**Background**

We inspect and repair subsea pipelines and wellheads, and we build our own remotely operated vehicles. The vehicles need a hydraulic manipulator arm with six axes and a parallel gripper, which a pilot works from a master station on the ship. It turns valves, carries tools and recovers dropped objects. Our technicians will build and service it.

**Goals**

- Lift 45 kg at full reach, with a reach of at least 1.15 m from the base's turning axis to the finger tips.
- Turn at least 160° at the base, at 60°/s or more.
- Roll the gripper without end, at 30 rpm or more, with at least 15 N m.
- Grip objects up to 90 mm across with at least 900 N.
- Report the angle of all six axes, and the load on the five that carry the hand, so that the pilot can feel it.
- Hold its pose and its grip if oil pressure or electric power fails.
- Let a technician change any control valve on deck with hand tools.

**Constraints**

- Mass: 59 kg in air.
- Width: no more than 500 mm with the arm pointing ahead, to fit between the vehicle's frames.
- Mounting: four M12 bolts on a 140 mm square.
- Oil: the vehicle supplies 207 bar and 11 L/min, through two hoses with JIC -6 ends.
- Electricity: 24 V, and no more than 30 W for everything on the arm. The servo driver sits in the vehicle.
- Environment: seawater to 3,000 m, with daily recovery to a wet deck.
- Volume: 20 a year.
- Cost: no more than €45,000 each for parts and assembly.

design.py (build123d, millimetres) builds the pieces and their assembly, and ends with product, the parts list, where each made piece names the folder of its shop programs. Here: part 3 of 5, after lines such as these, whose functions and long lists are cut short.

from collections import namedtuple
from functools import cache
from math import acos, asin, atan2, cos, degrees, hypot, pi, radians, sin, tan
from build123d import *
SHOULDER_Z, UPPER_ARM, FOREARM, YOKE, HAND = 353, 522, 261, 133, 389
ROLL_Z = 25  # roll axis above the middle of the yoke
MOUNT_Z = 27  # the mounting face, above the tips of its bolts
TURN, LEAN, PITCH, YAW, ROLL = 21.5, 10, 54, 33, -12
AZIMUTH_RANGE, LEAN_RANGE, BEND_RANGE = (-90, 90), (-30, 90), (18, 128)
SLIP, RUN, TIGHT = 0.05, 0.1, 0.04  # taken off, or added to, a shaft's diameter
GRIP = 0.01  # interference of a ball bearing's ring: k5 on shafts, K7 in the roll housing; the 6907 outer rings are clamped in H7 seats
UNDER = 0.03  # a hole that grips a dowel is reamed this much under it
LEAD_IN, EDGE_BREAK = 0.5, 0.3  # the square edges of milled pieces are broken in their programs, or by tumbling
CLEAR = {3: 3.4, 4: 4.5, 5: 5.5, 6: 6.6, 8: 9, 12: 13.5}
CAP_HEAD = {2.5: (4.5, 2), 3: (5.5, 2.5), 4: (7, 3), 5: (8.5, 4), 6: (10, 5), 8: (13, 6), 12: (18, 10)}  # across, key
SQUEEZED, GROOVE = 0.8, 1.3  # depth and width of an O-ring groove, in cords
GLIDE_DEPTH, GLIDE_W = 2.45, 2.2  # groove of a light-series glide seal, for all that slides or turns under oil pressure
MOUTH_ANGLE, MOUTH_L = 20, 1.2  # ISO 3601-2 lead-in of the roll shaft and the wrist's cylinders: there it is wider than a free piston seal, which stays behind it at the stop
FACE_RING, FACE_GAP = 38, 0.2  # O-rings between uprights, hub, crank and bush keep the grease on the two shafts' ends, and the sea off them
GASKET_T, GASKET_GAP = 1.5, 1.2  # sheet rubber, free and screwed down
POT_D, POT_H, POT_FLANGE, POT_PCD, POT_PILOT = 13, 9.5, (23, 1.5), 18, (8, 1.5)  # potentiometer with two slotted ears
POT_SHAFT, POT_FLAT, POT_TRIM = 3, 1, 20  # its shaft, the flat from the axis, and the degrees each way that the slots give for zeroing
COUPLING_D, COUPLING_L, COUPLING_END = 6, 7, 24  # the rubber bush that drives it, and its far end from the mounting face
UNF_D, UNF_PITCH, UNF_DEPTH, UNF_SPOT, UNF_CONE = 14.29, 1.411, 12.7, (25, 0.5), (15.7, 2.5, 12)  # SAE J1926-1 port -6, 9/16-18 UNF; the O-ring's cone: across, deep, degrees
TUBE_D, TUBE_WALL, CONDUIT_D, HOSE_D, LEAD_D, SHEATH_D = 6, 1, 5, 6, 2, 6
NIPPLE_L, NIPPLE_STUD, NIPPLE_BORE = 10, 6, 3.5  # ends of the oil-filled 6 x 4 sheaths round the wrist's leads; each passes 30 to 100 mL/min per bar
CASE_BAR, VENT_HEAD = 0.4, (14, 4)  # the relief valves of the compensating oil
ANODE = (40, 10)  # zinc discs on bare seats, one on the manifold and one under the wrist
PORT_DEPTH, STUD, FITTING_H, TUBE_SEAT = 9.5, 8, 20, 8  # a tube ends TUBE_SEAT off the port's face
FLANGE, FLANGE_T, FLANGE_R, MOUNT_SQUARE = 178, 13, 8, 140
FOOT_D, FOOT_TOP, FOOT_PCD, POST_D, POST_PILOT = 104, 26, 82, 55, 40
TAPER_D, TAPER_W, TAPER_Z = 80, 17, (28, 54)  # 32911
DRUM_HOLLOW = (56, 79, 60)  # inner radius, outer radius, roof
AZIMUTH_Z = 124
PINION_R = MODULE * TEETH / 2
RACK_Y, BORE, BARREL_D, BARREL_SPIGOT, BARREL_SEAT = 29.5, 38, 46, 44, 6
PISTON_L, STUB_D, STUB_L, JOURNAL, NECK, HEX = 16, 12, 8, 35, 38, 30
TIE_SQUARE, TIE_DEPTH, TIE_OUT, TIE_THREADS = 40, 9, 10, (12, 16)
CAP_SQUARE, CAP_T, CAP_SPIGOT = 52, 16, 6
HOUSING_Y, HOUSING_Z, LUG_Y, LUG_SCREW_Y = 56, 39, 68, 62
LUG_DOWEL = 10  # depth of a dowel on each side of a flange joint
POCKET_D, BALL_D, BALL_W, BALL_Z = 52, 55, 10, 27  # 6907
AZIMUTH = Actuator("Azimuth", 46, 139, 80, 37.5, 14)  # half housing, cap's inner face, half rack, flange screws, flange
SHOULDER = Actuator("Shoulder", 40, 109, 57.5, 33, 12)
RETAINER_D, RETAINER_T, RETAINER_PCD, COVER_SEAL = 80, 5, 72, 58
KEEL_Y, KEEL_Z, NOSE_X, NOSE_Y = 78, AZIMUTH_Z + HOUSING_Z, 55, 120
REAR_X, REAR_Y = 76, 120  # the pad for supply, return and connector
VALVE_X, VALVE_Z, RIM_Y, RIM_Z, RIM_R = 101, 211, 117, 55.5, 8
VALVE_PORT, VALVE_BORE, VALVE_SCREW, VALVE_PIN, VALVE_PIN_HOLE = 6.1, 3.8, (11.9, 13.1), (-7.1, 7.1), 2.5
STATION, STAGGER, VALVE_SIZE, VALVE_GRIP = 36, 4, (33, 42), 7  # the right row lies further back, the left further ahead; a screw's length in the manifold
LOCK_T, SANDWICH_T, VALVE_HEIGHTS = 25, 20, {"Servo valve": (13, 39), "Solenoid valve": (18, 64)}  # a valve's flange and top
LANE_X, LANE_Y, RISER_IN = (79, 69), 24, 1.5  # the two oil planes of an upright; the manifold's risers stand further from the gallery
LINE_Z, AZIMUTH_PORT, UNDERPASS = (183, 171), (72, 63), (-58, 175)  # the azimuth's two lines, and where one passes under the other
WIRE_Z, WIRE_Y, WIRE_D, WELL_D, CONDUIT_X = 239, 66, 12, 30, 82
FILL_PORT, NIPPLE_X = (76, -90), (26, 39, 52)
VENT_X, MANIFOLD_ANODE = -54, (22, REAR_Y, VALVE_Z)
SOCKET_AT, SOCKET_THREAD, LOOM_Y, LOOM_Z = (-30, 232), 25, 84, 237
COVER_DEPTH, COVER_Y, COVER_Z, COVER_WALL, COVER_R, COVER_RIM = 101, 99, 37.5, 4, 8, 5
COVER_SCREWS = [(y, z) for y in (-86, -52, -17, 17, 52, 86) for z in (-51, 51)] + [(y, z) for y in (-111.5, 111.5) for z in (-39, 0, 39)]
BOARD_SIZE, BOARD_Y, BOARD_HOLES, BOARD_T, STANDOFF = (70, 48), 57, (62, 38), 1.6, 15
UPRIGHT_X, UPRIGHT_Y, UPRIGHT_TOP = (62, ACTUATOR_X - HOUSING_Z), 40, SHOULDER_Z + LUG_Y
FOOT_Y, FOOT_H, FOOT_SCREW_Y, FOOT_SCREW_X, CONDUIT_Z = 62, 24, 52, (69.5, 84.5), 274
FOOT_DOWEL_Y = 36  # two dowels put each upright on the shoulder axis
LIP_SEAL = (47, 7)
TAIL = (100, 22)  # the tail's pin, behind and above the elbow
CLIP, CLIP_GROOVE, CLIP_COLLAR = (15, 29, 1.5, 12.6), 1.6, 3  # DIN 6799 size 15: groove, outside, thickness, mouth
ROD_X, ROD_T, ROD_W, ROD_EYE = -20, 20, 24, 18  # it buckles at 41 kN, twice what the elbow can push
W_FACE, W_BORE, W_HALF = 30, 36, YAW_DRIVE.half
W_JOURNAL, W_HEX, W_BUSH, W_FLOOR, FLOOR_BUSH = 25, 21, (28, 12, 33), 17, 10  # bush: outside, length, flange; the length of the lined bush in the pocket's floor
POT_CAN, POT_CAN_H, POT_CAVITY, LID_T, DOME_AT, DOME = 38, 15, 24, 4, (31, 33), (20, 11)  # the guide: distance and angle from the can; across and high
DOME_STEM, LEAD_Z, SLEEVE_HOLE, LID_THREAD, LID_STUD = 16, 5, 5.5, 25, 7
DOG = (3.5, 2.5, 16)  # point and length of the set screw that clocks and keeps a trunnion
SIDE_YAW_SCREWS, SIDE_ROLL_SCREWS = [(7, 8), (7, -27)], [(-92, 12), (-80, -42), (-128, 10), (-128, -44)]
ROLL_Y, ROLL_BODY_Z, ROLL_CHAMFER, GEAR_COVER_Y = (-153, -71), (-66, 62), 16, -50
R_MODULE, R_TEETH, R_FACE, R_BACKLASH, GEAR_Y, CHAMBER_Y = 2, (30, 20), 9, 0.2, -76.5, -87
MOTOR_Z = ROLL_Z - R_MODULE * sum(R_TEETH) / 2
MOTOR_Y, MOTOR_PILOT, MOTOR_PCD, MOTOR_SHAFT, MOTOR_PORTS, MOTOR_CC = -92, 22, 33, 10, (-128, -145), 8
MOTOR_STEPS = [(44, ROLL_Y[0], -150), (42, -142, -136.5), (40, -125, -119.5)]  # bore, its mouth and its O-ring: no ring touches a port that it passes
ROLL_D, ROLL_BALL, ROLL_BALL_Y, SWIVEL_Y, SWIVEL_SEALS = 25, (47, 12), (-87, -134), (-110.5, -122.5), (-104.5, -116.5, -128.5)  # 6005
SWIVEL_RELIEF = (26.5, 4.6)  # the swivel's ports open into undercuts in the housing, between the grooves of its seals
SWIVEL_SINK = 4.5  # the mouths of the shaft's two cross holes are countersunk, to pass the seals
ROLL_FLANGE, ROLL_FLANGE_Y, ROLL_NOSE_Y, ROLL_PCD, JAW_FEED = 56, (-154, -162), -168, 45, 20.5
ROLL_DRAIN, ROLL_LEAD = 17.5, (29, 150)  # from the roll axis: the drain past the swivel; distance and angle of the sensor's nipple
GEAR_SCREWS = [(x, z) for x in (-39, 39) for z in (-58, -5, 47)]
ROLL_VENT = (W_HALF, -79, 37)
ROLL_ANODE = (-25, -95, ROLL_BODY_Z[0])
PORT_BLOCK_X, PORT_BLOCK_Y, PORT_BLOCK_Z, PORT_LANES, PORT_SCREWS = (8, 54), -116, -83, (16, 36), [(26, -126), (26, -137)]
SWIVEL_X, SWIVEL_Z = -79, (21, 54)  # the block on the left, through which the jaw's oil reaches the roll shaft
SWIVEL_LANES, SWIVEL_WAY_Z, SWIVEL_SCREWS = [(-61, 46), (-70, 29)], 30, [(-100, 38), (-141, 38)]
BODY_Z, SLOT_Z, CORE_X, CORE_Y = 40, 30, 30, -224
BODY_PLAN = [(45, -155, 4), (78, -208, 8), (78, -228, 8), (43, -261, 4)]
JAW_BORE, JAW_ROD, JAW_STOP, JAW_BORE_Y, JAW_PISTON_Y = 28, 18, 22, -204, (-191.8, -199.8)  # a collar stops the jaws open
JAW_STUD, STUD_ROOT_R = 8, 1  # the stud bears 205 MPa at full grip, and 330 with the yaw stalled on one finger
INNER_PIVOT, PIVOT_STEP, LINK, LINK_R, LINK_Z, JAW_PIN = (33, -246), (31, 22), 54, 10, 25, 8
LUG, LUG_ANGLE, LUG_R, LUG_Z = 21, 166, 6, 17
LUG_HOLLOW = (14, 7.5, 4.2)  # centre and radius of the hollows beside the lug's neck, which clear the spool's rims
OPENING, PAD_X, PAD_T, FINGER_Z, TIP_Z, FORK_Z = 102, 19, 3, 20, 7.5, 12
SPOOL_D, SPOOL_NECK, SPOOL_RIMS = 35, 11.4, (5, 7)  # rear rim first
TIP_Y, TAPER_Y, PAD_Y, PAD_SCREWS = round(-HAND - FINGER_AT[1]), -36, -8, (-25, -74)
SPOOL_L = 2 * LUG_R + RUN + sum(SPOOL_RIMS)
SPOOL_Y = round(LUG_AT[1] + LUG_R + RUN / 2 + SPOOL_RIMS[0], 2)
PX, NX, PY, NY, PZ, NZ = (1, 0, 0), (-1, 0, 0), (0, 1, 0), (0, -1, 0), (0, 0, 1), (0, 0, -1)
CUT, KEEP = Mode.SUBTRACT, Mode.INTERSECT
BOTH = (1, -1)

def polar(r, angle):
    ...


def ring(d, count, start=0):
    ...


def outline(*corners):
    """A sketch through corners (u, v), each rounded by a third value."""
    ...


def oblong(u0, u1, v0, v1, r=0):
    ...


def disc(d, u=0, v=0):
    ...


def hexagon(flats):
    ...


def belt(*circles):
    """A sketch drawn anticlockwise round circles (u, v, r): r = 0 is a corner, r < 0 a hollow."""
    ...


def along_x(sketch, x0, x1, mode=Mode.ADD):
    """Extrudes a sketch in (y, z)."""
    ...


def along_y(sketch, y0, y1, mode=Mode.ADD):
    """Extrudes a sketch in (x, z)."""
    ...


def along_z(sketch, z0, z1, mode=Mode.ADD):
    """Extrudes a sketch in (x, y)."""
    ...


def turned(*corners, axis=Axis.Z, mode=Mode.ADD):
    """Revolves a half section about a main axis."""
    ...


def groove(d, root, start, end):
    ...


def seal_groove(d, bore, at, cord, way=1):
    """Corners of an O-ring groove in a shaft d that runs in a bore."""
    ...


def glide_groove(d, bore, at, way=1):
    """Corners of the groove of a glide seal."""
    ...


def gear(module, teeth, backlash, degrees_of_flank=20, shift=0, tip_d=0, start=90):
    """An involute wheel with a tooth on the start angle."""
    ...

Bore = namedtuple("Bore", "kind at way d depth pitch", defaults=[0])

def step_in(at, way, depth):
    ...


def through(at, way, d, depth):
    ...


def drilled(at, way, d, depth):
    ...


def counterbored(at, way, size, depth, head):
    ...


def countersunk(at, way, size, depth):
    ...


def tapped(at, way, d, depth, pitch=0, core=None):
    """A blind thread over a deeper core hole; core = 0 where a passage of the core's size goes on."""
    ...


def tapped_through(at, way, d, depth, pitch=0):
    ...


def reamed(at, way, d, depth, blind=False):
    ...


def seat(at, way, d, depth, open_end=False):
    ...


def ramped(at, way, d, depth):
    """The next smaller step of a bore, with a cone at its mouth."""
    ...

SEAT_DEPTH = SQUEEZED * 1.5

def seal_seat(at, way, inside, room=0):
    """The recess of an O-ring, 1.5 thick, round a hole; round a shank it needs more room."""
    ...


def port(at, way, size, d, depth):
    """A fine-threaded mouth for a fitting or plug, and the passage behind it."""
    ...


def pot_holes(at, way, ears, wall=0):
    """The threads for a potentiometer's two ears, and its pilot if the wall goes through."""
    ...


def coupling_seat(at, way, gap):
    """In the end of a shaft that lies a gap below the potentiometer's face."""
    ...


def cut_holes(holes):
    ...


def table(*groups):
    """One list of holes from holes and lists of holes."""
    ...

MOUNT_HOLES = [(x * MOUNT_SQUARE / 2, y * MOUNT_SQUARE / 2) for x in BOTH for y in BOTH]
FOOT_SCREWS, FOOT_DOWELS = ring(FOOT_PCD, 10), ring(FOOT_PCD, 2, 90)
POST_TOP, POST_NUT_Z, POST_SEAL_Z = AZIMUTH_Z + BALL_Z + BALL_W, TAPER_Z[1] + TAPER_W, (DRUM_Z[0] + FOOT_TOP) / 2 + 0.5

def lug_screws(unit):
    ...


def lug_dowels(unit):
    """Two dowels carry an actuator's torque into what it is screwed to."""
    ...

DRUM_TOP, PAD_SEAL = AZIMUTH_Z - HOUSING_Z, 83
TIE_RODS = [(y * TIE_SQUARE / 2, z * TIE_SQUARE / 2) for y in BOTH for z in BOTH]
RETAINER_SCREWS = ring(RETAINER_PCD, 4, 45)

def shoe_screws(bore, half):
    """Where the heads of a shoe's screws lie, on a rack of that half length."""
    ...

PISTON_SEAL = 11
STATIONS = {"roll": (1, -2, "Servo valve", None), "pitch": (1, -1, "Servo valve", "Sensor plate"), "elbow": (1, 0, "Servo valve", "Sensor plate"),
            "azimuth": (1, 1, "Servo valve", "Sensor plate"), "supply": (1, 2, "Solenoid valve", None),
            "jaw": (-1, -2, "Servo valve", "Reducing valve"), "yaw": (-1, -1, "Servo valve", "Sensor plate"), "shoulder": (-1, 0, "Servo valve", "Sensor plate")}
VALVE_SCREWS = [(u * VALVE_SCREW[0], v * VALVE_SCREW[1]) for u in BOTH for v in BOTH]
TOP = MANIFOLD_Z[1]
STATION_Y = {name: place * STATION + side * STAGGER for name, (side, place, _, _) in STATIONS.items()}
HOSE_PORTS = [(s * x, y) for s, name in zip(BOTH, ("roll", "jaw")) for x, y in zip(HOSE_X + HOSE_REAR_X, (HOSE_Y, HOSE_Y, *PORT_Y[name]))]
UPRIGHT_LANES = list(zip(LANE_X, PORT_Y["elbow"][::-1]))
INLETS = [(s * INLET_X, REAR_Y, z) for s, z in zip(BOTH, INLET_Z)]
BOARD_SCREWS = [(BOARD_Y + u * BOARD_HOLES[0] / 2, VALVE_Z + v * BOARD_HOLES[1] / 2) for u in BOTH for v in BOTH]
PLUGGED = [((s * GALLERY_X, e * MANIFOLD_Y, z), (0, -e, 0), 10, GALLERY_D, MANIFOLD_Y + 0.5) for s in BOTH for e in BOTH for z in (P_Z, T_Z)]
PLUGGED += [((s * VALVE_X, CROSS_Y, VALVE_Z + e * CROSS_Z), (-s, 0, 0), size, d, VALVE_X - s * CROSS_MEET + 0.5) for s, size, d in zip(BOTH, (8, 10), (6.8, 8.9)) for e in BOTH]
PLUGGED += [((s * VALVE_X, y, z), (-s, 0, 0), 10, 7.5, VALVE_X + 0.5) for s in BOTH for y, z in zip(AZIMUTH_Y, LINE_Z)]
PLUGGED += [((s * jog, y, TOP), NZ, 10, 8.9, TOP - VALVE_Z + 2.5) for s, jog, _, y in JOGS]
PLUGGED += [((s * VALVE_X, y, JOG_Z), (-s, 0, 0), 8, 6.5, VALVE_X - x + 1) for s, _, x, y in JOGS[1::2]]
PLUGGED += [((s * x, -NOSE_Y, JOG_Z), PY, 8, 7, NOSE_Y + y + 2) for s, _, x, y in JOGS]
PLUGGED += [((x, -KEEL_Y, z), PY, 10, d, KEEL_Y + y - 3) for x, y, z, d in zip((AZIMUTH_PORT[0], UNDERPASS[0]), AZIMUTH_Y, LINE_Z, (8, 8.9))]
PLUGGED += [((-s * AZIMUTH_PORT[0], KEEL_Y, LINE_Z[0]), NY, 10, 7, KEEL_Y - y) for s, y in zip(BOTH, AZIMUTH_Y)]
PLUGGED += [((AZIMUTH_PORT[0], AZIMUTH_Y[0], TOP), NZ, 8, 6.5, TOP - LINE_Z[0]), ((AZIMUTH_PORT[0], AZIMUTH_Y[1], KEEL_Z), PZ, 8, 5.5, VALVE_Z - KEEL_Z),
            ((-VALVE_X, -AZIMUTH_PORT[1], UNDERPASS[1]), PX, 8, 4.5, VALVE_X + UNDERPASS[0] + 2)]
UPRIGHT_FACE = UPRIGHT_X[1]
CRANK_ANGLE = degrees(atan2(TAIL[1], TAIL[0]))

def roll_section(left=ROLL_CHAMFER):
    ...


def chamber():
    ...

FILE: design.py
MOTOR_SCREWS = [(x, MOTOR_Z + z) for x, z in ring(MOTOR_PCD, 3, 30)]
MOTOR_ENDS = [mouth for _, mouth, _ in MOTOR_STEPS[1:]] + [MOTOR_Y]
ROLL_HOLES = table(
    seat((0, CHAMBER_Y, ROLL_Z), NY, ROLL_BALL[0] - GRIP, ROLL_BALL[1]), seat((0, ROLL_Y[0], ROLL_Z), PY, ROLL_BALL[0] - GRIP, ROLL_BALL_Y[1] - ROLL_Y[0]),
    [Bore("flat", (0, y, ROLL_Z), way, 38, 1) for y, way in ((ROLL_BALL_Y[0] - ROLL_BALL[1], NY), (ROLL_BALL_Y[1], PY))],
    seat((0, ROLL_BALL_Y[1] + 1, ROLL_Z), PY, ROLL_D + RUN, ROLL_BALL_Y[0] - ROLL_BALL[1] - ROLL_BALL_Y[1] - 2, True),
    drilled((0, ROLL_BALL_Y[1], ROLL_Z + ROLL_DRAIN), PY, 2.5, ROLL_BALL_Y[0] - ROLL_BALL[1] - ROLL_BALL_Y[1] - 0.5),
    [hole((0, mouth, MOTOR_Z), PY, d, end - mouth) for hole, (d, mouth, _), end in zip((seat, ramped, ramped), MOTOR_STEPS, MOTOR_ENDS)],
    port(ROLL_VENT, NX, 8, 4, W_HALF - 28), tapped(ROLL_ANODE, PZ, 6, 12), seat((0, MOTOR_Y, MOTOR_Z), PY, MOTOR_PILOT, CHAMBER_Y - MOTOR_Y, True),
    [countersunk((x, CHAMBER_Y, z), NY, 4, CHAMBER_Y - MOTOR_Y) for x, z in MOTOR_SCREWS],
    [tapped((x, ROLL_Y[1], z), NY, 4, 10) for x, z in GEAR_SCREWS],
    [tapped((s * W_HALF, y, z), (-s, 0, 0), 6, 13) for s in BOTH for y, z in SIDE_ROLL_SCREWS],
    [drilled((PORT_LANES[0], y, ROLL_BODY_Z[0]), PZ, 4, MOTOR_Z - ROLL_BODY_Z[0] - 10) for y in MOTOR_PORTS], [tapped((x, y, ROLL_BODY_Z[0]), PZ, 5, 9.5) for x, y in PORT_SCREWS],
    [drilled((-W_HALF, y, SWIVEL_WAY_Z), PX, 4, W_HALF - 10) for y in SWIVEL_Y], [tapped((-W_HALF, y, z), PX, 5, 12) for y, z in SWIVEL_SCREWS])


SWIVEL_GROOVES = [(y, *SWIVEL_RELIEF) for y in SWIVEL_Y] + [(y, ROLL_D + 2 * GLIDE_DEPTH, GLIDE_W) for y in SWIVEL_SEALS]  # middle, diameter, width


def make_roll_housing():
    with BuildPart() as piece:
        along_y(roll_section(1), *ROLL_Y)
        along_y(chamber(), ROLL_Y[1], CHAMBER_Y, CUT)
        cut_holes(ROLL_HOLES)
        for y, d, wide in SWIVEL_GROOVES:
            along_y(disc(d, 0, ROLL_Z), y - wide / 2, y + wide / 2, CUT)
    return piece.part


GEAR_COVER_IN, GEAR_COVER_T = ROLL_Y[1] + GASKET_GAP, 5
WELL_FLOOR, WELL_RIM, LEAD_WAY = GEAR_COVER_IN + 3.5, GEAR_COVER_Y - LID_T - 0.5, (7, 8)  # the roll sensor's well, and the width and depth of its lead's way
ROLL_NIPPLE = (polar(*ROLL_LEAD)[0], GEAR_COVER_Y, ROLL_Z + polar(*ROLL_LEAD)[1])

GEAR_COVER_HOLES = table(
    [through((x, GEAR_COVER_IN + GEAR_COVER_T, z), NY, CLEAR[4], GEAR_COVER_T) if z < 0 else counterbored((x, GEAR_COVER_Y, z), NY, 4, GEAR_COVER_Y - GEAR_COVER_IN, GEAR_COVER_Y - GEAR_COVER_IN - GEAR_COVER_T) for x, z in GEAR_SCREWS],
    seal_seat((0, WELL_RIM, ROLL_Z), NY, LID_THREAD, 1), Bore("flat", (0, WELL_RIM, ROLL_Z), NY, POT_CAVITY, WELL_RIM - WELL_FLOOR),
    Bore("tap", (0, WELL_RIM - SEAT_DEPTH, ROLL_Z), NY, LID_THREAD, LID_STUD + 0.3, 1), pot_holes((0, WELL_FLOOR, ROLL_Z), NY, PZ, WELL_FLOOR - GEAR_COVER_IN),
    tapped(ROLL_NIPPLE, NY, 8, NIPPLE_STUD + 1.5, 1, GEAR_COVER_Y - GEAR_COVER_IN - LEAD_WAY[1] + 1))


def make_gear_cover():
    band, (wide, deep) = [(26.5, 19.5, -6.5), (60, 26, 0), (60, 70, 0)], LEAD_WAY
    with BuildPart() as piece:
        along_y(roll_section(), GEAR_COVER_IN, GEAR_COVER_Y)
        along_y(oblong(-55, 55, -80, 65) - belt((0, ROLL_Z, POT_CAN / 2 + 1), *band, *[(-c[0], *c[1:]) for c in band[::-1]]), GEAR_COVER_IN + GEAR_COVER_T, GEAR_COVER_Y, CUT)
        along_y(disc(POT_CAN + 4, 0, ROLL_Z), WELL_RIM, GEAR_COVER_Y, CUT)
        along_y(Pos(0, ROLL_Z) * Rot(0, 0, ROLL_LEAD[1]) * oblong(POT_D / 2 + 1, ROLL_LEAD[0] + 4, -wide / 2, wide / 2, 3.2), GEAR_COVER_IN, GEAR_COVER_IN + deep, CUT)
        cut_holes(GEAR_COVER_HOLES)
    return piece.part


def make_gear_gasket():
    with BuildPart() as piece:
        along_z(roll_section() - chamber() - [disc(CLEAR[4], x, z) for x, z in GEAR_SCREWS], 0, GASKET_T)
    return piece.part


PORT_MID = (PORT_BLOCK_Z + ROLL_BODY_Z[0]) / 2
PORT_BLOCK_HOLES = table(
    [port((x, PORT_BLOCK_Y, PORT_MID), NY, 8, 4, PORT_BLOCK_Y - y) for x, y in zip(PORT_LANES, MOTOR_PORTS)],
    [drilled((PORT_LANES[0], y, ROLL_BODY_Z[0]), NZ, 4, ROLL_BODY_Z[0] - PORT_MID) + seal_seat((PORT_LANES[0], y, ROLL_BODY_Z[0]), NZ, 6) for y in MOTOR_PORTS],
    port((PORT_BLOCK_X[1], MOTOR_PORTS[1], PORT_MID), NX, 8, 4, PORT_BLOCK_X[1] - PORT_LANES[0]),
    [through((x, y, PORT_BLOCK_Z), PZ, CLEAR[5], ROLL_BODY_Z[0] - PORT_BLOCK_Z) for x, y in PORT_SCREWS])


def make_port_block():
    left, right = PORT_BLOCK_X
    with BuildPart() as piece:
        along_y(outline((left, ROLL_BODY_Z[0]), (left, PORT_BLOCK_Z, 3), (right, PORT_BLOCK_Z, 3), (right, ROLL_BODY_Z[0])), ROLL_Y[0], PORT_BLOCK_Y)
        cut_holes(PORT_BLOCK_HOLES)
    return piece.part


SWIVEL_T = -W_HALF - SWIVEL_X
SWIVEL_HOLES = table(
    [port((x, ROLL_Y[1], z), NY, 8, 5.5, ROLL_Y[1] - y + 2) for (x, z), y in zip(SWIVEL_LANES, SWIVEL_Y)],
    [drilled((-W_HALF, y, SWIVEL_WAY_Z), NX, 3, -W_HALF - x) + seal_seat((-W_HALF, y, SWIVEL_WAY_Z), NX, 6) for (x, _), y in zip(SWIVEL_LANES, SWIVEL_Y)],
    tapped((SWIVEL_LANES[0][0], SWIVEL_Y[0], SWIVEL_Z[0]), PZ, 4, 5, core=SWIVEL_LANES[0][1] - SWIVEL_Z[0]),
    [counterbored((SWIVEL_X, y, z), PX, 5, SWIVEL_T, 5.5) for y, z in SWIVEL_SCREWS])


def make_swivel_block():
    low, high = SWIVEL_Z
    with BuildPart() as piece:
        along_y(outline((-W_HALF, low), (-W_HALF, high), (SWIVEL_X, high, 3), (SWIVEL_X, low, 3)), *ROLL_Y)
        cut_holes(SWIVEL_HOLES)
    return piece.part


# ================================================================ hand: origin where the roll axis meets the yaw axis
ROLL_END, ROLL_SEAL_Y, OFF_CENTRE = -70.5, -165, 6
BODY_SCREWS = ring(ROLL_PCD, 4, 45)
ROLL_SHAFT_CENTRE = coupling_seat((0, ROLL_END, 0), NY, WELL_FLOOR - ROLL_END)
ROLL_SHAFT_HOLES = table(
    drilled((0, ROLL_NOSE_Y, 0), PY, 4.5, SWIVEL_Y[0] - ROLL_NOSE_Y + 1), drilled((-ROLL_D / 2, SWIVEL_Y[0], 0), PX, 3, ROLL_D / 2),
    tapped((OFF_CENTRE, ROLL_NOSE_Y, 0), PY, 4, 5), drilled((OFF_CENTRE, ROLL_NOSE_Y, 0), PY, 3.3, SWIVEL_Y[1] - ROLL_NOSE_Y + 0.5), drilled((ROLL_D / 2, SWIVEL_Y[1], 0), NX, 3, ROLL_D / 2 - OFF_CENTRE),
    [Bore("sink", (side * (ROLL_D + GRIP) / 2, y, 0), (-side, 0, 0), SWIVEL_SINK, SWIVEL_SINK / 2) for side, y in zip(BOTH, SWIVEL_Y[::-1])],
    tapped((ROLL_FLANGE / 2, sum(ROLL_FLANGE_Y) / 2, 0), NX, 4, 5), drilled((ROLL_FLANGE / 2, sum(ROLL_FLANGE_Y) / 2, 0), NX, 3, ROLL_FLANGE / 2 - OFF_CENTRE),
    drilled((JAW_FEED, ROLL_FLANGE_Y[1], 0), PY, 2.5, 4), [tapped_through((x, ROLL_FLANGE_Y[1], z), PY, 5, ROLL_FLANGE_Y[0] - ROLL_FLANGE_Y[1]) for x, z in BODY_SCREWS])


def roll_shaft_blank():
    """It is plain from bearing to bearing, and a slim cone ahead of the hexagon leads it into the swivel's seals."""
    d, shoulder = ROLL_D + GRIP, ROLL_BALL_Y[1] - ROLL_BALL[1]
    lead = d - 2 * MOUTH_L * tan(radians(MOUTH_ANGLE))
    with BuildPart() as piece:
        turned((0, ROLL_END), (20, ROLL_END, 0.8), *groove(20, 18.4, GEAR_Y + 1, GEAR_Y - 1)[:3], (lead, GEAR_Y - 1, 1), (lead, CHAMBER_Y), (d, CHAMBER_Y - MOUTH_L), (d, shoulder), (31, shoulder), (31, shoulder - 0.5),
               (JOURNAL, shoulder - 0.5, 1), (JOURNAL, ROLL_FLANGE_Y[0]), (ROLL_FLANGE - SLIP, ROLL_FLANGE_Y[0], 0.3), (ROLL_FLANGE - SLIP, ROLL_FLANGE_Y[1], LEAD_IN), (JAW_BORE - SLIP, ROLL_FLANGE_Y[1]),
               *seal_groove(JAW_BORE - SLIP, JAW_BORE, ROLL_SEAL_Y, 2, -1), (JAW_BORE - SLIP, ROLL_NOSE_Y, LEAD_IN), (0, ROLL_NOSE_Y), axis=Axis.Y)
    return piece.part


def make_roll_shaft():
    with BuildPart() as piece:
        add(roll_shaft_blank())
        along_y(disc(ROLL_D + 2) - hexagon(W_HEX - SLIP), GEAR_Y - 1, CHAMBER_Y, CUT)
        cut_holes(ROLL_SHAFT_CENTRE + ROLL_SHAFT_HOLES)
    return piece.part


def make_roll_gear():
    with BuildPart() as piece:
        along_z(gear(R_MODULE, R_TEETH[0], R_BACKLASH), 0, R_FACE)
        along_z(disc(31), R_FACE, GEAR_Y - CHAMBER_Y)
        along_z(hexagon(W_HEX), 0, GEAR_Y - CHAMBER_Y, CUT)
    return piece.part


KEY_W, KEY_TO = 3, 6.4  # DIN 6885 keyway for a 10 mm shaft
PINION_BORE = MOTOR_SHAFT - TIGHT / 2


def make_motor_pinion():
    with BuildPart() as piece:
        along_z(gear(R_MODULE, R_TEETH[1], R_BACKLASH), 0, R_FACE)
        along_z(disc(PINION_BORE), 0, R_FACE, CUT)
        along_z(oblong(0, KEY_TO, -KEY_W / 2, KEY_W / 2), 0, R_FACE, CUT)
    return piece.part


PIVOTS = [INNER_PIVOT, (INNER_PIVOT[0] + PIVOT_STEP[0], INNER_PIVOT[1] + PIVOT_STEP[1])]
BODY_REAR, ROD_SEAL_Y, WIPER_Y = BODY_PLAN[0][1], -212, -220
BODY_HOLES = table(
    seat((0, BODY_REAR, 0), NY, ROLL_FLANGE, BODY_REAR - ROLL_FLANGE_Y[1]), seat((0, ROLL_FLANGE_Y[1], 0), NY, JAW_BORE, ROLL_FLANGE_Y[1] - JAW_BORE_Y),
    reamed((0, CORE_Y, 0), PY, JAW_ROD, JAW_BORE_Y - CORE_Y), [counterbored((x, CORE_Y, z), PY, 5, ROLL_FLANGE_Y[1] - CORE_Y, 8.5) for x, z in BODY_SCREWS],
    drilled((JAW_FEED, ROLL_FLANGE_Y[1], 0), NY, 4, ROLL_FLANGE_Y[1] - JAW_BORE_Y - 1), seal_seat((JAW_FEED, ROLL_FLANGE_Y[1], 0), NY, 5),
    tapped((CORE_X, JAW_BORE_Y + 2, 0), NX, 4, 5), drilled((CORE_X, JAW_BORE_Y + 2, 0), NX, 3, CORE_X - JAW_BORE / 2 + 2),
    [reamed((s * x, y, BODY_Z), NZ, JAW_PIN - UNDER, 2 * BODY_Z) for s in BOTH for x, y in PIVOTS])


def make_gripper_body():
    with BuildPart() as piece:
        along_z(outline(*BODY_PLAN, *[(-c[0], *c[1:]) for c in BODY_PLAN[::-1]]), -BODY_Z, BODY_Z)
        chamfer(piece.edges().group_by(Axis.Z)[0] + piece.edges().group_by(Axis.Z)[-1], 1)
        along_z(oblong(-90, 90, -270, -150) - oblong(-CORE_X, CORE_X, CORE_Y, -150), -SLOT_Z, SLOT_Z, CUT)
        cut_holes(BODY_HOLES)
        for y in (ROD_SEAL_Y, WIPER_Y):
            along_y(disc(JAW_ROD + 2 * GLIDE_DEPTH), y - GLIDE_W / 2, y + GLIDE_W / 2, CUT)
    return piece.part


STUD_END, JAW_THREAD = round(SPOOL_Y - SPOOL_L - 11), 14


def make_jaw_piston():
    rear, front = JAW_PISTON_Y
    with BuildPart() as piece:
        turned((0, rear), (JAW_BORE - RUN, rear, LEAD_IN), *glide_groove(JAW_BORE - RUN, JAW_BORE, (rear + front) / 2, -1), (JAW_BORE - RUN, front, LEAD_IN),
               (JAW_STOP, front), (JAW_STOP, JAW_BORE_Y + RUN), (JAW_ROD - SLIP, JAW_BORE_Y + RUN), (JAW_ROD - SLIP, SPOOL_Y, 0.8),
               (JAW_STUD, SPOOL_Y, -STUD_ROOT_R), (JAW_STUD, STUD_END, 0.8), (0, STUD_END), axis=Axis.Y)
    return piece.part


SPOOL_BORE, SPOOL_SINK = JAW_STUD + RUN, STUD_ROOT_R + 0.2


def make_jaw_spool():
    rear, front = SPOOL_RIMS
    with BuildPart() as piece:
        turned((SPOOL_BORE, 0, SPOOL_SINK), (SPOOL_D, 0, 0.4), *groove(SPOOL_D, SPOOL_NECK, rear, SPOOL_L - front), (SPOOL_D, SPOOL_L, 0.4), (SPOOL_BORE, SPOOL_L))
    return piece.part


KNUCKLE_Z, EYE_D = SLOT_Z - 0.2, JAW_PIN + SLIP
INNER_LINK_HOLES = table(reamed((0, 0, KNUCKLE_Z), NZ, EYE_D, 2 * KNUCKLE_Z), reamed((0, -LINK, LINK_Z), NZ, JAW_PIN - UNDER, 2 * LINK_Z))
OUTER_LINK_HOLES = table(reamed((0, 0, KNUCKLE_Z), NZ, EYE_D, 2 * KNUCKLE_Z), reamed((0, -LINK, FORK_Z - 0.2), NZ, JAW_PIN - UNDER, 2 * FORK_Z - 0.4))


def link_blank():
    along_z(belt((0, 0, LINK_R), (0, -LINK, LINK_R)), -LINK_Z, LINK_Z)
    along_z(disc(2 * LINK_R), -KNUCKLE_Z, KNUCKLE_Z)


def make_inner_link():
    """A bell crank: its lug rides in the spool."""
    out, aside, r = LUG_HOLLOW
    lug, fork = belt((0, 0, LINK_R), (out, -aside, -r), (LUG, 0, LUG_R), (out, aside, -r)), FINGER_Z + 0.2
    with BuildPart() as piece:
        link_blank()
        along_z(Rot(0, 0, LUG_ANGLE) * lug, -LUG_Z, LUG_Z)
        fillet(piece.edges().filter_by(Axis.Z).filter_by(lambda e: abs(e.length - 2 * LUG_Z) < 0.01).sort_by(Axis.Y)[0], r)
        along_x(oblong(-LINK - 20, 16 - LINK, -fork, fork, 4.2), -LINK_R, LINK_R, CUT)
        along_x(oblong(-LINK - 20, 33 - LINK, -fork, fork, 4.2), -4, LINK_R, CUT)
        cut_holes(INNER_LINK_HOLES)
    return piece.part


def make_outer_link():
    with BuildPart() as piece:
        link_blank()
        for side in BOTH:
            along_z(oblong(-LINK_R, LINK_R, -LINK - LINK_R, 20 - LINK), side * (FORK_Z - 0.2), side * LINK_Z, CUT)
        cut_holes(OUTER_LINK_HOLES)
    return piece.part


FINGER_FACE, CHANNEL_X, FORK_ROOT = PAD_T - PAD_X, -9, 7
FINGER_HOLES = table(reamed((0, 0, FINGER_Z), NZ, EYE_D, 2 * FINGER_Z), reamed((*PIVOT_STEP, FINGER_Z), NZ, EYE_D, 2 * FINGER_Z),
                     [tapped_through((FINGER_FACE, y, 0), PX, 4, CHANNEL_X - FINGER_FACE) for y in PAD_SCREWS])


def blade(rear):
    """The finger seen across its gripping face."""
    half = [(rear, FINGER_Z), (TAPER_Y, FINGER_Z, 20), (TIP_Y, TIP_Z, 2)]
    return outline(*half, *[(c[0], -c[1], *c[2:]) for c in half[::-1]])


def make_finger():
    """Origin on its inner pin, x outward."""
    with BuildPart() as piece:
        along_z(belt((FINGER_FACE, PAD_Y, 0), (FINGER_FACE, TIP_Y, 0), (-4, TIP_Y, 0), (-14, TAPER_Y, 20), (12, -12, -6), (*PIVOT_STEP, 11), (0, 0, 11)), -FINGER_Z, FINGER_Z)
        along_x(blade(40), -30, 50, KEEP)
        along_z(oblong(FORK_ROOT, 50, -30, 40), -FORK_Z, FORK_Z, CUT)
        along_x(belt((-14, FORK_Z - 6.2, 6.2), (TAPER_Y, FORK_Z - 4, 4), (TIP_Y + 12, 0, 2.5), (TAPER_Y, 4 - FORK_Z, 4), (-14, 6.2 - FORK_Z, 6.2)), CHANNEL_X, 12, CUT)
        cut_holes(FINGER_HOLES)
    return piece.part


PAD_HOLES = table([countersunk((-PAD_X, y, 0), PX, 4, PAD_T) for y in PAD_SCREWS])


def make_finger_pad():
    with BuildPart() as piece:
        along_x(blade(PAD_Y), -PAD_X, FINGER_FACE)
        cut_holes(PAD_HOLES)
    return piece.part


# ================================================================ bought parts
def cap_screw(d, length):
    head, key = CAP_HEAD[d]
    with BuildPart() as piece:
        turned((0, -length), (d, -length, 0.1 * d), (d, 0), (head, 0), (head, d, 0.1 * d), (0, d))
        along_z(hexagon(key), d, 0.45 * d, CUT)
    return piece.part


def flat_screw(d, length):
    with BuildPart() as piece:
        turned((0, -length), (d, -length, 0.1 * d), (d, -0.62 * d), (2.24 * d, 0), (0, 0))
        along_z(hexagon(0.625 * d), 0, -0.44 * d, CUT)
    return piece.part


def button_screw(d, length):
    head, high = {3: (5.7, 1.65), 6: (10.5, 3.3)}[d]
    with BuildPart() as piece:
        turned((0, -length), (d, -length, 0.1 * d), (d, 0), (head, 0), (head, 0.15 * high), (0.83 * head, 0.72 * high, -0.6 * d), (0.4 * head, high), (0, high))
        along_z(hexagon(0.6 * d), high, 0.4 * high, CUT)
    return piece.part


def lock_nut(d):
    flats, body, high = {6: (10, 5.8, 8), 8: (13, 7, 9.5)}[d]
    with BuildPart() as piece:
        along_z(hexagon(flats), 0, body)
        turned((0, body), (flats - 0.4, body), (flats - 0.4, high, -1), (0, high))
        along_z(disc(d), 0, high, CUT)
    return piece.part


def nut():
    with BuildPart() as piece:
        along_z(hexagon(10) - disc(6), 0, 5.2)
    return piece.part


def e_clip():
    """Its mouth looks along -x."""
    root, outside, thick, mouth = CLIP
    with BuildPart() as piece:
        along_z(disc(outside) - disc(root), 0, thick)
        along_z(outline((0, -mouth / 2), (0, mouth / 2), (-root / 3, mouth / 2), (-outside, mouth), (-outside, -mouth), (-root / 3, -mouth / 2)), 0, thick, CUT)
    return piece.part


def shaft_nut(d, outside, thick):
    with BuildPart() as piece:
        turned((d, 0), (outside - 7, 0), (outside, 1.5), (outside, thick, LEAD_IN), (d, thick))
        with PolarLocations(outside / 2, 4):
            Box(4, 5, 2 * thick, mode=CUT)
    return piece.part


def dowel(d, length):
    with BuildPart() as piece:
        turned((0, 0), (d, 0, 0.1 * d), (d, length, 0.1 * d), (0, length))
    return piece.part


def sleeve(inside, outside, length):
    with BuildPart() as piece:
        turned((inside, 0), (outside, 0), (outside, length), (inside, length))
    return piece.part


def taper_ring(cup):
    with BuildPart() as piece:
        if cup:
            turned((72.2, 0), (TAPER_D, 0), (TAPER_D, 14), (77.4, 14))
        else:
            turned((POST_D, 0.5), (72.2, 0.5), (77.2, 14), (67, 15), (67, TAPER_W), (POST_D, TAPER_W))
    return piece.part


def o_ring(inside, cord):
    with BuildPart() as piece:
        Torus((inside + cord) / 2, cord / 2)
    return piece.part


def glide_seal(face, side=1):
    """A low-friction ring on its rubber energiser, drawn as one and free: in a piston, or with side = -1 round a rod."""
    root, free, half = face - 2 * side * GLIDE_DEPTH, face + side * 0.7, GLIDE_W / 2 - 0.2
    with BuildPart() as piece:
        turned((root, -half, 0.5), (free, -half, 0.5), (free, half, 0.5), (root, half, 0.5))
    return piece.part


def dog_screw():
    point, long, length = DOG
    with BuildPart() as piece:
        turned((0, -length), (point, -length), (point, long - length), (5, long - length, 0.5), (5, 0), (0, 0))
        along_z(hexagon(2.5), 0, -3, CUT)
    return piece.part


def plug(d, length=STUD):
    with BuildPart() as piece:
        turned((0, -length), (d, -length, 0.4), (d, 0), (0, 0))
        along_z(hexagon(d / 2), 0, -length / 2, CUT)
    return piece.part


def tube_fitting(thread, flats, d, depth=STUD):
    with BuildPart() as piece:
        along_z(disc(thread), -depth, 9)
        along_z(hexagon(flats), 0, 5)
        along_z(hexagon(flats), 8, FITTING_H - 2)
        turned((0, FITTING_H - 2), (flats, FITTING_H - 2), (flats - 4, FITTING_H), (0, FITTING_H))
        along_z(disc(d), TUBE_SEAT, FITTING_H, CUT)
        along_z(disc(d - 2), -depth, TUBE_SEAT, CUT)
    return piece.part


def hose_elbow(thread, flats, high, reach, depth, bore=0):
    """The hose leaves along x."""
    body = flats - 2
    with BuildPart() as piece:
        along_z(disc(thread), -depth, 0)
        along_z(hexagon(flats), 0, min(8, high / 2))
        if high > 20:
            along_z(hexagon(flats + 1), 12, high - 12)
        turned((0, 0), (body, 0), (body, high + body / 2, -2), (0, high + body / 2))
        along_x(disc(body - 1 if high > 20 else HOSE_D + 1.5, 0, high), 0, reach)
        along_z(disc(bore + RUN if bore else thread / 2 - 1), -depth, high + 2, CUT)
        along_x(disc(bore or 2.6, 0, high), 0, reach, CUT)
    return piece.part


def hose_fitting(thread, flats, length, depth, bore):
    with BuildPart() as piece:
        along_z(disc(thread), -depth, 0)
        along_z(hexagon(flats), 0, 6)
        turned((0, 6), (flats - 2, 6), (flats - 2, length, 1), (0, length))
        along_z(disc(bore), -depth, length, CUT)
    return piece.part


def nipple():
    with BuildPart() as piece:
        turned((NIPPLE_BORE, -NIPPLE_STUD), (8, -NIPPLE_STUD), (8, 0), (SHEATH_D + 2, 0), (SHEATH_D + 2, NIPPLE_L, LEAD_IN), (NIPPLE_BORE, NIPPLE_L))
        along_z(hexagon(10) - disc(NIPPLE_BORE), 0, 4)
    return piece.part


def case_relief():
    d, high = VENT_HEAD
    with BuildPart() as piece:
        turned((4, -NIPPLE_STUD), (8, -NIPPLE_STUD, 0.4), (8, 0), (d, 0), (d, high, 1), (0, high), (0, 0), (4, 0))
        along_z(hexagon(4), high, high / 2, CUT)
    return piece.part


def anode():
    d, high = ANODE
    with BuildPart() as piece:
        turned((CLEAR[6], 0), (d, 0), (d, high, -3), (CLEAR[6], high))
    return piece.part


ADAPTER_STUD, ADAPTER_L = 10, 24


def adapter():
    """SAE J1926-3 stud end, with a neck for its O-ring."""
    neck = UNF_CONE[1]
    with BuildPart() as piece:
        turned((7, -ADAPTER_STUD), (UNF_D, -ADAPTER_STUD, 0.8), (UNF_D, -neck), (12, -neck), (12, 0), (UNF_D, 0), (UNF_D, ADAPTER_L, 2), (7, ADAPTER_L))
        along_z(hexagon(17.5) - disc(7), 0, 8)
    return piece.part


def fill_plug():
    with BuildPart() as piece:
        along_z(disc(12), -STUD, 40)
        along_z(hexagon(19), 0, 12)
        along_z(hexagon(19), 17, 35)
    return piece.part


SOCKET_STUD = 12


def connector():
    with BuildPart() as piece:
        along_z(disc(SOCKET_THREAD), -SOCKET_STUD, 0)
        along_z(hexagon(32), 0, 8)
        turned((0, 8), (32, 8, 1), (32, 36, 1), (26, 36), (26, 20), (0, 20))
        along_z(oblong(11.5, 13.5, -1, 1), 20, 36)
    return piece.part


def valve_plate(thick):
    along_z(oblong(-VALVE_SIZE[0] / 2, VALVE_SIZE[0] / 2, -VALVE_SIZE[1] / 2, VALVE_SIZE[1] / 2, 2), 0, thick)
    along_z(Sketch([disc(CLEAR[4], *p) for p in VALVE_SCREWS]), 0, thick, CUT)
    along_z(disc(VALVE_PIN_HOLE - 0.5, *VALVE_PIN), 0, 0.5 - VALVE_PIN_HOLE)


VALVE_PLUG = (18, 8)  # how far a valve's plug stands to the side, and below the top


def valve(kind):
    (flange, top), (out, down) = VALVE_HEIGHTS[kind], VALVE_PLUG
    with BuildPart() as piece:
        valve_plate(flange)
        along_z(oblong(-16, 16, -9, 9, 4) if kind == "Servo valve" else disc(27), flange, top)
        along_y(oblong(-5, 5, top - down - 4, top - down + 4), 0, out)
    return piece.part


def stack_plate(thick, cartridges, side=1):
    edge = side * VALVE_SIZE[1] / 2
    with BuildPart() as piece:
        valve_plate(thick)
        along_z(Sketch([disc(VALVE_BORE, *p) for p in ring(2 * VALVE_PORT, 4)]), 0, thick, CUT)
        along_z(disc(VALVE_PIN_HOLE, *VALVE_PIN), thick, thick - VALVE_PIN_HOLE, CUT)
        along_y(Sketch([disc(8, x, thick / 2) for x in cartridges]), edge - side, edge + side * 8)
    return piece.part


def lock_valve():
    """On its upper edge, a bleed screw for each of the two lines to the joint."""
    edge = VALVE_SIZE[1] / 2
    with BuildPart() as piece:
        add(stack_plate(LOCK_T, (-8, 8), -1))
        for side in BOTH:
            along_y(disc(5, side * VALVE_PORT, LOCK_T / 2), edge - 1, edge + 2)
            along_y(Pos(side * VALVE_PORT, LOCK_T / 2) * hexagon(2.5), edge + 2, edge)
            along_y(Pos(side * VALVE_PORT, LOCK_T / 2) * hexagon(2.5), edge + 2, edge, CUT)
    return piece.part


def pot_body():
    (across, thick), (pilot, long) = POT_FLANGE, POT_PILOT
    with BuildPart() as piece:
        with BuildSketch():
            Circle(across / 2)
            Rectangle(POT_D + 1, across + 1, mode=KEEP)
            for ear in (90, 270):
                SlotArc(Edge.make_circle(POT_PCD / 2, start_angle=ear - POT_TRIM, end_angle=ear + POT_TRIM), 2.7, mode=CUT)
        extrude(amount=thick)
        turned((0, -long), (pilot - SLIP, -long), (pilot - SLIP, 0), (POT_D, 0), (POT_D, POT_H, 1), (0, POT_H))
        along_z(disc(POT_SHAFT + SLIP), -long, 2, CUT)
    return piece.part


def pot_shaft():
    with BuildPart() as piece:
        along_z(disc(POT_SHAFT), 0.5 - COUPLING_END, 1.9)
        along_z(oblong(POT_FLAT, POT_SHAFT, -POT_SHAFT, POT_SHAFT), -COUPLING_END, COUPLING_L + 1 - COUPLING_END, CUT)
    return piece.part


def pot_coupling():
    """It gives with the joint's play, so that the potentiometer bears none of the load."""
    with BuildPart() as piece:
        along_z(disc(COUPLING_D + 0.3), -COUPLING_END, COUPLING_L - COUPLING_END)
        along_z(disc(POT_SHAFT - RUN) & oblong(-POT_SHAFT, POT_FLAT - SLIP, -POT_SHAFT, POT_SHAFT), -COUPLING_END, 0, CUT)
    return piece.part


MOTOR_L, MOTOR_NOSE = MOTOR_Y - ROLL_Y[0], GEAR_Y - MOTOR_Y


def motor_body():
    """Three steps, each with an O-ring, and a port groove between each two."""
    corners, ports = [], sorted(y - MOTOR_Y for y in MOTOR_PORTS)
    for (bore, _, seal), start, end in zip(MOTOR_STEPS, [-MOTOR_L] + [z + 2 for z in ports], [z - 2 for z in ports] + [0]):
        d = bore - SLIP
        corners += [(bore - 3, start)] * bool(corners) + [(d, start, LEAD_IN), *seal_groove(d, bore, seal - MOTOR_Y, 2), (d, end, LEAD_IN)] + [(bore - 5, end)] * bool(end)
    with BuildPart() as piece:
        turned((0, -MOTOR_L), *corners, (MOTOR_PILOT - SLIP, 0), (MOTOR_PILOT - SLIP, 4, LEAD_IN), (MOTOR_SHAFT + SLIP, 4), (MOTOR_SHAFT + SLIP, -20), (0, -20))
        along_z(Sketch([disc(4, *p) for p in ring(MOTOR_PCD, 3, -30)]), 0, -9, CUT)
    return piece.part


def motor_shaft():
    with BuildPart() as piece:
        turned((0, -19.9), (MOTOR_SHAFT, -19.9), (MOTOR_SHAFT, MOTOR_NOSE, LEAD_IN), (0, MOTOR_NOSE))
        along_z(oblong(0, KEY_TO - 0.2, -KEY_W / 2 + 0.01, KEY_W / 2 - 0.01), MOTOR_NOSE - R_FACE + 0.5, MOTOR_NOSE - 0.5)
    return piece.part


def standoff():
    with BuildPart() as piece:
        along_z(hexagon(5.5), 0, STANDOFF)
        along_z(disc(3), -6, 0)
        along_z(disc(3), STANDOFF, STANDOFF - 7, CUT)
    return piece.part


# ================================================================ where each copy stands, and the order of assembly
MOUNT = Pos(0, 0, MOUNT_Z)
BASE = Rot(0, 0, TURN)
TURRET = Location()
ARM = Pos(0, 0, SHOULDER_Z) * Rot(LEAN, 0, 0)
FORE = Pos((ARM * Pos(0, 0, UPPER_ARM)).position)
CRANK = Pos(0, 0, SHOULDER_Z) * Rot(CRANK_ANGLE, 0, 0)
ROD = Pos(ROD_X, TAIL[0], SHOULDER_Z + TAIL[1]) * Rot(LEAN, 0, 0)
HEAD = FORE * Pos(0, -FOREARM, 0)
FORK = HEAD * Rot(PITCH, 0, 0)
WRIST = FORK * Pos(0, -YOKE, 0) * Rot(0, 0, YAW)
PALM = WRIST * Pos(0, 0, ROLL_Z) * Rot(0, ROLL, 0)
PLACES, BODIES, JOINS, JOINTS, COUPLES, LOOPS, ORDER = {}, {"base": []}, [], [], [], [], []


def on(at, way, x=None):
    """The place whose z axis leaves a point that way."""
    return Plane(at, x_dir=x, z_dir=way).location


def point(place, at=(0, 0, 0)):
    return [round(v, 4) for v in (MOUNT * place * Pos(*at)).position]


def heading(place, way=PZ):
    return [round(v, 6) for v in (place * Pos(*way)).position - place.position]


def copy(piece, body, place):
    PLACES.setdefault(piece, []).append(place)
    BODIES.setdefault(body, []).append(f"{piece}-{len(PLACES[piece])}")
    return BODIES[body][-1]


def put(steps, piece, body, places, way=PZ, travel=60):
    """Places copies, and brings each in from a direction of its own frame."""
    names, batches = [], {}
    for place in places if isinstance(places, list) else [places]:
        names.append(copy(piece, body, place))
        batches.setdefault(tuple(round(v, 4) + 0.0 for v in heading(place, way)), []).append(names[-1])
    steps += [{"put": batch, "from": list(source), "travel": travel} for source, batch in batches.items()]
    return names if isinstance(places, list) else names[0]


def put_unit(steps, parts, place, way=PZ, travel=40):
    """The fixed and the moving part of one bought unit."""
    names = [copy(piece, body, place) for piece, body in parts]
    steps.append({"put": names, "from": heading(place, way), "travel": travel})
    return names


def put_group(steps, name, group, source, travel):
    steps += [{"group": name, "steps": group}, {"put": ["@" + name], "from": list(source), "travel": travel}]


def screws(steps, piece, body, frame, spots, way):
    """Screws whose heads bear at the spots and look that way."""
    return put(steps, piece, body, [frame * on(at, way) for at in spots], travel=int(piece.rpartition("x")[2]) + 4)


def seals(steps, size, body, places, way=PZ, travel=20):
    return put(steps, "O-ring " + size, body, places, way, travel)


def join(how, piece, others):
    JOINS.extend([piece, other, how] for other in (others if isinstance(others, list) else [others]))


def joint(name, kind, parent, body, place, way, span=None):
    JOINTS.append({"name": name, "type": kind, "on": parent, "moves": body, "at": point(place), "axis": heading(place, way)} | ({"range": list(span)} if span else {}))


def rack_joint(name, parent, place, drive, per_degree, names):
    ends = next(j["range"] for j in JOINTS if j["name"] == drive)
    joint(name, "slide", parent, name, place, NX, sorted(round(per_degree * a, 3) for a in ends))
    COUPLES.append({"follows": name, "drive": drive, "ratio": per_degree, "between": names})


def pot(steps, fixed, moving, place, shaft):
    """It is turned in its slots to zero, and then screwed down."""
    coupling = put(steps, "Sensor coupling", moving, place, travel=45)
    names = put_unit(steps, [("Potentiometer", fixed), ("Potentiometer shaft", moving)], place, travel=45)
    join("press", coupling, [shaft, names[1]])
    screws(steps, "Cap screw M2.5x5", fixed, place, [(0, side * POT_PCD / 2, POT_FLANGE[1]) for side in BOTH], PZ)


def shod_rack(steps, name, shoe_name, body, place, bore, half):
    """A rack with its shoe screwed on."""
    name_of_rack = put(steps, name + " rack", body, place)
    put(steps, shoe_name, body, place, PY, 15)
    screws(steps, "Flat screw M4x12", body, place, shoe_screws(bore, half), PY)
    return name_of_rack


def face_ring(steps, body, face):
    """It is squeezed between the floor of its groove and the face across the gap."""
    seals(steps, f"{FACE_RING}x2", body, face * Pos(0, 0, FACE_GAP - SQUEEZED))


def fit_anode(steps, body, face):
    put(steps, "Zinc anode", body, face, travel=10)
    screws(steps, "Button screw M6x20", body, face, [(0, 0, ANODE[1])], PZ)

def actuator(unit, name, frame, angle, end_cap_name="End cap"):
    """Housing, racks, pistons, barrels and caps, with the pinion turned by an angle from mid stroke."""
    steps, racks, pistons, fittings, barrels = [], [], [], {}, []
    put(steps, unit.name + " housing", "turret", frame)
    for k, side in enumerate((frame, frame * Rot(0, 0, 180))):
        body, lane = f"{name} rack {k + 1}", side * Pos(0, RACK_Y, 0)
        slid = lane * Pos(-radians(angle) * PINION_R, 0, 0)
        place, group = slid * Rot(0, 180 * k, 0), []
        racks.append((body, slid, shod_rack(group, unit.name, unit.name + " shoe", body, place, BORE, unit.rack)))
        put_group(steps, body, group, heading(place, PX), 180)
        for e in BOTH:
            out = on((0, 0, 0), (e, 0, 0), PY)
            group = []
            pistons.append(put(group, "Piston", body, slid * out * Pos(0, 0, unit.rack)))
            join("press", pistons[-1], racks[-1][2])
            put(group, "Piston seal 38", body, slid * out * Pos(0, 0, unit.rack + PISTON_SEAL), travel=20)
            put_group(steps, f"{body} piston {e}", group, heading(slid * out), 40)
            mouth, cap, group = lane * out * Pos(0, 0, unit.half - BARREL_SEAT), lane * out * Pos(0, 0, unit.cap), []
            barrels.append(put(group, unit.name + " barrel", "turret", mouth))
            seals(group, "41.5x1.5", "turret", mouth * Pos(0, 0, BARREL_SEAT / 2), NZ)
            put_group(steps, f"{body} barrel {e}", group, heading(mouth), 110)
            put(steps, unit.name + " tie rod", "turret", [lane * out * Pos(u, v, unit.half - TIE_DEPTH) for u, v in TIE_RODS], travel=20)
            group = []
            put(group, end_cap_name, "turret", cap)
            seals(group, "34.5x2", "turret", cap * Pos(0, 0, -CAP_SPIGOT / 2), NZ)
            put_group(steps, f"{body} cap {e}", group, heading(cap), 40)
            put(steps, "Lock nut M6", "turret", [cap * Pos(u, v, CAP_T) for u, v in TIE_RODS], travel=20)
            fittings[tuple(round(v) for v in point(cap))] = put(steps, "Tube fitting", "turret", cap * Pos(0, 0, CAP_T), travel=15)
    return steps, racks, fittings, [barrels[0], pistons[0]]


def nearest(named, at):
    return min(named.items(), key=lambda item: (Vector(item[0]) - Vector(at)).length)[1]


def retainer(steps, frame, body, shaft):
    """Outer bearing, its retainer and the seal under it."""
    put_unit(steps, [("Ball bearing 6907 outer", "turret"), ("Ball bearing 6907 inner", body)], frame * Pos(0, 0, BALL_Z))
    join("press", BODIES[body][-1], shaft)
    seals(steps, "58x2", "turret", frame * Pos(0, 0, HOUSING_Z - 0.6))
    put(steps, "Bearing retainer", "turret", frame * Pos(0, 0, HOUSING_Z), travel=20)


def dowels(steps, holder, places):
    """Dowels that stand half in a face."""
    join("press", holder, put(steps, "Dowel 6x20", "turret", [place * Pos(0, 0, -LUG_DOWEL) for place in places], travel=15))


def build_base():
    post = put(ORDER, "Azimuth post", "base", BASE)
    seals(ORDER, "99x3", "base", Pos(0, 0, POST_SEAL_Z), travel=150)
    low, high, group = on((0, 0, TAPER_Z[0] + TAPER_W), NZ), Pos(0, 0, TAPER_Z[1]), []
    join("press", post, put(ORDER, "Taper bearing cone", "base", low, NZ, 150))
    drum = put(group, "Base drum", "turret", TURRET)
    join("press", drum, put(group, "Taper bearing cup", "turret", [low, high], travel=35))  # on the bench, with the drum's other face on the anvil
    put_group(ORDER, "drum", group, PZ, 160)
    join("press", post, put(ORDER, "Taper bearing cone", "base", high, travel=120))
    put(ORDER, "Locknut KM11", "base", Pos(0, 0, POST_NUT_Z), travel=100)
    dowels(ORDER, drum, [Pos(x, y, DRUM_TOP) for x, y in lug_dowels(AZIMUTH)])
    seals(ORDER, "83x2", "turret", Pos(0, 0, DRUM_TOP - 0.6), travel=90)
    joint("azimuth", "hinge", "base", "turret", TURRET, PZ, [a + TURN for a in AZIMUTH_RANGE])
    frame = Pos(0, 0, AZIMUTH_Z)
    group, racks, fittings, drive = actuator(AZIMUTH, "azimuth", frame, TURN)
    put_group(ORDER, "azimuth actuator", group, PZ, 90)
    for body, place, name in racks:
        rack_joint(body, "turret", place, "azimuth", -radians(PINION_R), [name, post])
    retainer(ORDER, frame, "base", post)
    screws(ORDER, "Cap screw M4x12", "turret", frame, [(x, y, HOUSING_Z + RETAINER_T) for x, y in RETAINER_SCREWS], PZ)
    pot(ORDER, "turret", "base", frame * Pos(0, 0, HOUSING_Z + RETAINER_T), post)
    tubes = {}
    for s in BOTH:
        for e in BOTH:
            start = (s * (AZIMUTH.cap + CAP_T + TUBE_SEAT), e * RACK_Y, AZIMUTH_Z)
            name = put(ORDER, ("Right" if s == e else "Left") + " azimuth tube", "turret", on(start, (0, 0, s * e), (s, 0, 0)), PX, 20)
            join("crimp", name, nearest(fittings, start))
            tubes[s, e] = name
    return drive, tubes


def stack(name):
    """What stands on a valve station, and how high."""
    kind, plate = STATIONS[name][2:]
    if kind != "Servo valve":
        return [(kind, 0)]
    lock = "Azimuth lock valve" if name == "azimuth" else "Lock valve"
    return [(lock, 0), (plate, LOCK_T), (kind, LOCK_T + SANDWICH_T)] if plate else [(lock, 0), (kind, LOCK_T)]


def build_manifold(tubes):
    group = []
    feet = [Pos(s * FOOT_SCREW_X[1], e * FOOT_DOWEL_Y, TOP) for s in BOTH for e in BOTH]
    dowels(group, put(group, "Manifold", "turret", TURRET), [on((x, y, KEEL_Z), NZ) for x, y in lug_dowels(AZIMUTH)] + feet)
    for size in (8, 10, 12):
        spots = [(at, way) for at, way, thread, *_ in PLUGGED + [((0, REAR_Y, WIRE_Z), NY, 12)] if thread == size]
        put(group, f"Plug M{size}", "turret", [on(at, [-w for w in way]) for at, way in spots], travel=12)
    for (s, e), name in tubes.items():
        join("crimp", name, put(group, "Tube fitting", "turret", on((s * AZIMUTH_PORT[0], e * AZIMUTH_PORT[1], KEEL_Z), NZ, PX), travel=12))
    seals(group, "83x2", "turret", on((0, 0, KEEL_Z + 0.6), NZ))
    put_group(ORDER, "manifold", group, PZ, 60)
    for side in BOTH:  # they are laid in between the housing's flanges; a straight driver reaches them from below, through the drum's and the lower flange's holes
        bolts = [copy("Cap screw M6x25", "turret", on((x, y, KEEL_Z - AZIMUTH.lug), NZ, PY)) for x, y in lug_screws(AZIMUTH) if y * side > 0]
        ORDER.append({"put": bolts, "path": [[0, 0, -27], [0, side * 90, 0]]})
    # Then those holes take their own screws, also from below, into nuts on the lower flange
    screws(ORDER, "Cap screw M6x45", "turret", TURRET, [(x, y, DRUM_HOLLOW[2]) for x, y in lug_screws(AZIMUTH)], NZ)
    put(ORDER, "Nut M6", "turret", [Pos(x, y, DRUM_TOP + AZIMUTH.lug) * Rot(0, 0, 30) for x, y in lug_screws(AZIMUTH)], travel=10)
    group = []
    flange = put(group, "Base flange", "base", BASE)
    join("press", flange, put(group, "Dowel 8x20", "base", [BASE * Pos(x, y, 1) for x, y in FOOT_DOWELS], travel=20))
    put_group(ORDER, "base flange", group, NZ, 20)
    screws(ORDER, "Flat screw M6x20", "base", BASE, [(x, y, 0) for x, y in FOOT_SCREWS], NZ)
    for x, y in MOUNT_HOLES:
        ORDER.append({"put": [copy("Cap screw M12x40", "base", BASE * Pos(x, y, FLANGE_T))], "path": [[0, 0, 42], heading(BASE, (2 * x, 2 * y, 0))]})
    for name, at in zip(("supply", "return"), INLETS):
        group, face = [], on(step_in(at, NY, UNF_SPOT[1]), PY, PX)
        put(group, "Port adapter", "turret", face)
        seals(group, "12x2", "turret", face * Pos(0, 0, -1.1), NZ)
        put_group(ORDER, name + " adapter", group, PY, 15)
    for name, (side, _, kind, _) in STATIONS.items():
        face, layers = on((side * VALVE_X, STATION_Y[name], VALVE_Z), (side, 0, 0), (0, side, 0)), stack(name)
        for piece, height in layers:
            put(ORDER, piece, "turret", face * Pos(0, 0, height), travel=20)
        clamped = layers[-1][1] + VALVE_HEIGHTS[kind][0]
        screws(ORDER, f"Cap screw M4x{clamped + VALVE_GRIP}", "turret", face, [(u, v, clamped) for u, v in VALVE_SCREWS], PZ)
    put(ORDER, "Standoff", "turret", [on((-VALVE_X, y, z), NX) for y, z in BOARD_SCREWS], travel=12)
    put(ORDER, "Junction board", "turret", BOARD_AT, travel=20)
    screws(ORDER, "Button screw M3x6", "turret", TURRET, [(-VALVE_X - STANDOFF - BOARD_T, y, z) for y, z in BOARD_SCREWS], NX)
    put(ORDER, "Bulkhead connector", "turret", on((SOCKET_AT[0], REAR_Y, SOCKET_AT[1]), PY, PX), travel=15)
    put(ORDER, "Sheath nipple", "turret", [Pos(x, WIRE_Y, TOP) * Rot(0, 0, 30) for x in NIPPLE_X], travel=15)
    put(ORDER, "Case relief valve", "turret", Pos(VENT_X, WIRE_Y, TOP), travel=15)
    fit_anode(ORDER, "turret", on(MANIFOLD_ANODE, PY))
    put(ORDER, "Compensator port", "turret", Pos(*FILL_PORT, TOP), travel=15)
    for side in (TURRET, Rot(0, 0, 180)):
        face = side * on((VALVE_X, 0, VALVE_Z), PX, PY)
        put(ORDER, "Cover gasket", "turret", face * Pos(0, 0, (GASKET_GAP - GASKET_T) / 2), travel=80)
        put(ORDER, "Valve cover", "turret", face * Pos(0, 0, GASKET_GAP), travel=80)
        screws(ORDER, "Cap screw M4x12", "turret", face, [(u, v, GASKET_GAP + COVER_RIM) for u, v in COVER_SCREWS], PZ)
        group = []
        upright = put(group, "Upright", "turret", side)
        dowels(group, upright, [side * on((UPRIGHT_FACE, y, SHOULDER_Z + z), PX) for y, z in lug_dowels(SHOULDER)])
        seals(group, "7x1.5", "turret", [side * on((x, y, TOP + 0.45), NZ) for x, y in UPRIGHT_LANES])
        seals(group, "6x1.5", "turret", side * on((CONDUIT_X, 0, TOP + 0.45), NZ))
        face_ring(group, "turret", side * on((UPRIGHT_X[0], 0, SHOULDER_Z), NX))
        join("press", upright, put(group, "Lip seal", "turret", side * on((UPRIGHT_FACE + 1 - LIP_SEAL[1], 0, SHOULDER_Z), PX), travel=15))
        put_group(ORDER, f"upright {len(PLACES['Upright'])}", group, PZ, 30)
        screws(ORDER, "Cap screw M8x40", "turret", side, [(x, e * FOOT_SCREW_Y, TOP + FOOT_H) for x in FOOT_SCREW_X for e in BOTH], PZ)
        put(ORDER, "Plug M8", "turret", [side * Pos(x, e * LANE_Y, UPRIGHT_TOP) for x, e in zip(LANE_X, BOTH)], travel=12)
    put(ORDER, "Hose elbow", "turret", [Pos(x, y, TOP) * Rot(0, 0, ELBOW_AIM[k]) for k, (x, y) in enumerate(HOSE_PORTS)], travel=15)


BOARD_AT = on((-VALVE_X - STANDOFF, BOARD_Y, VALVE_Z), NX, NY)
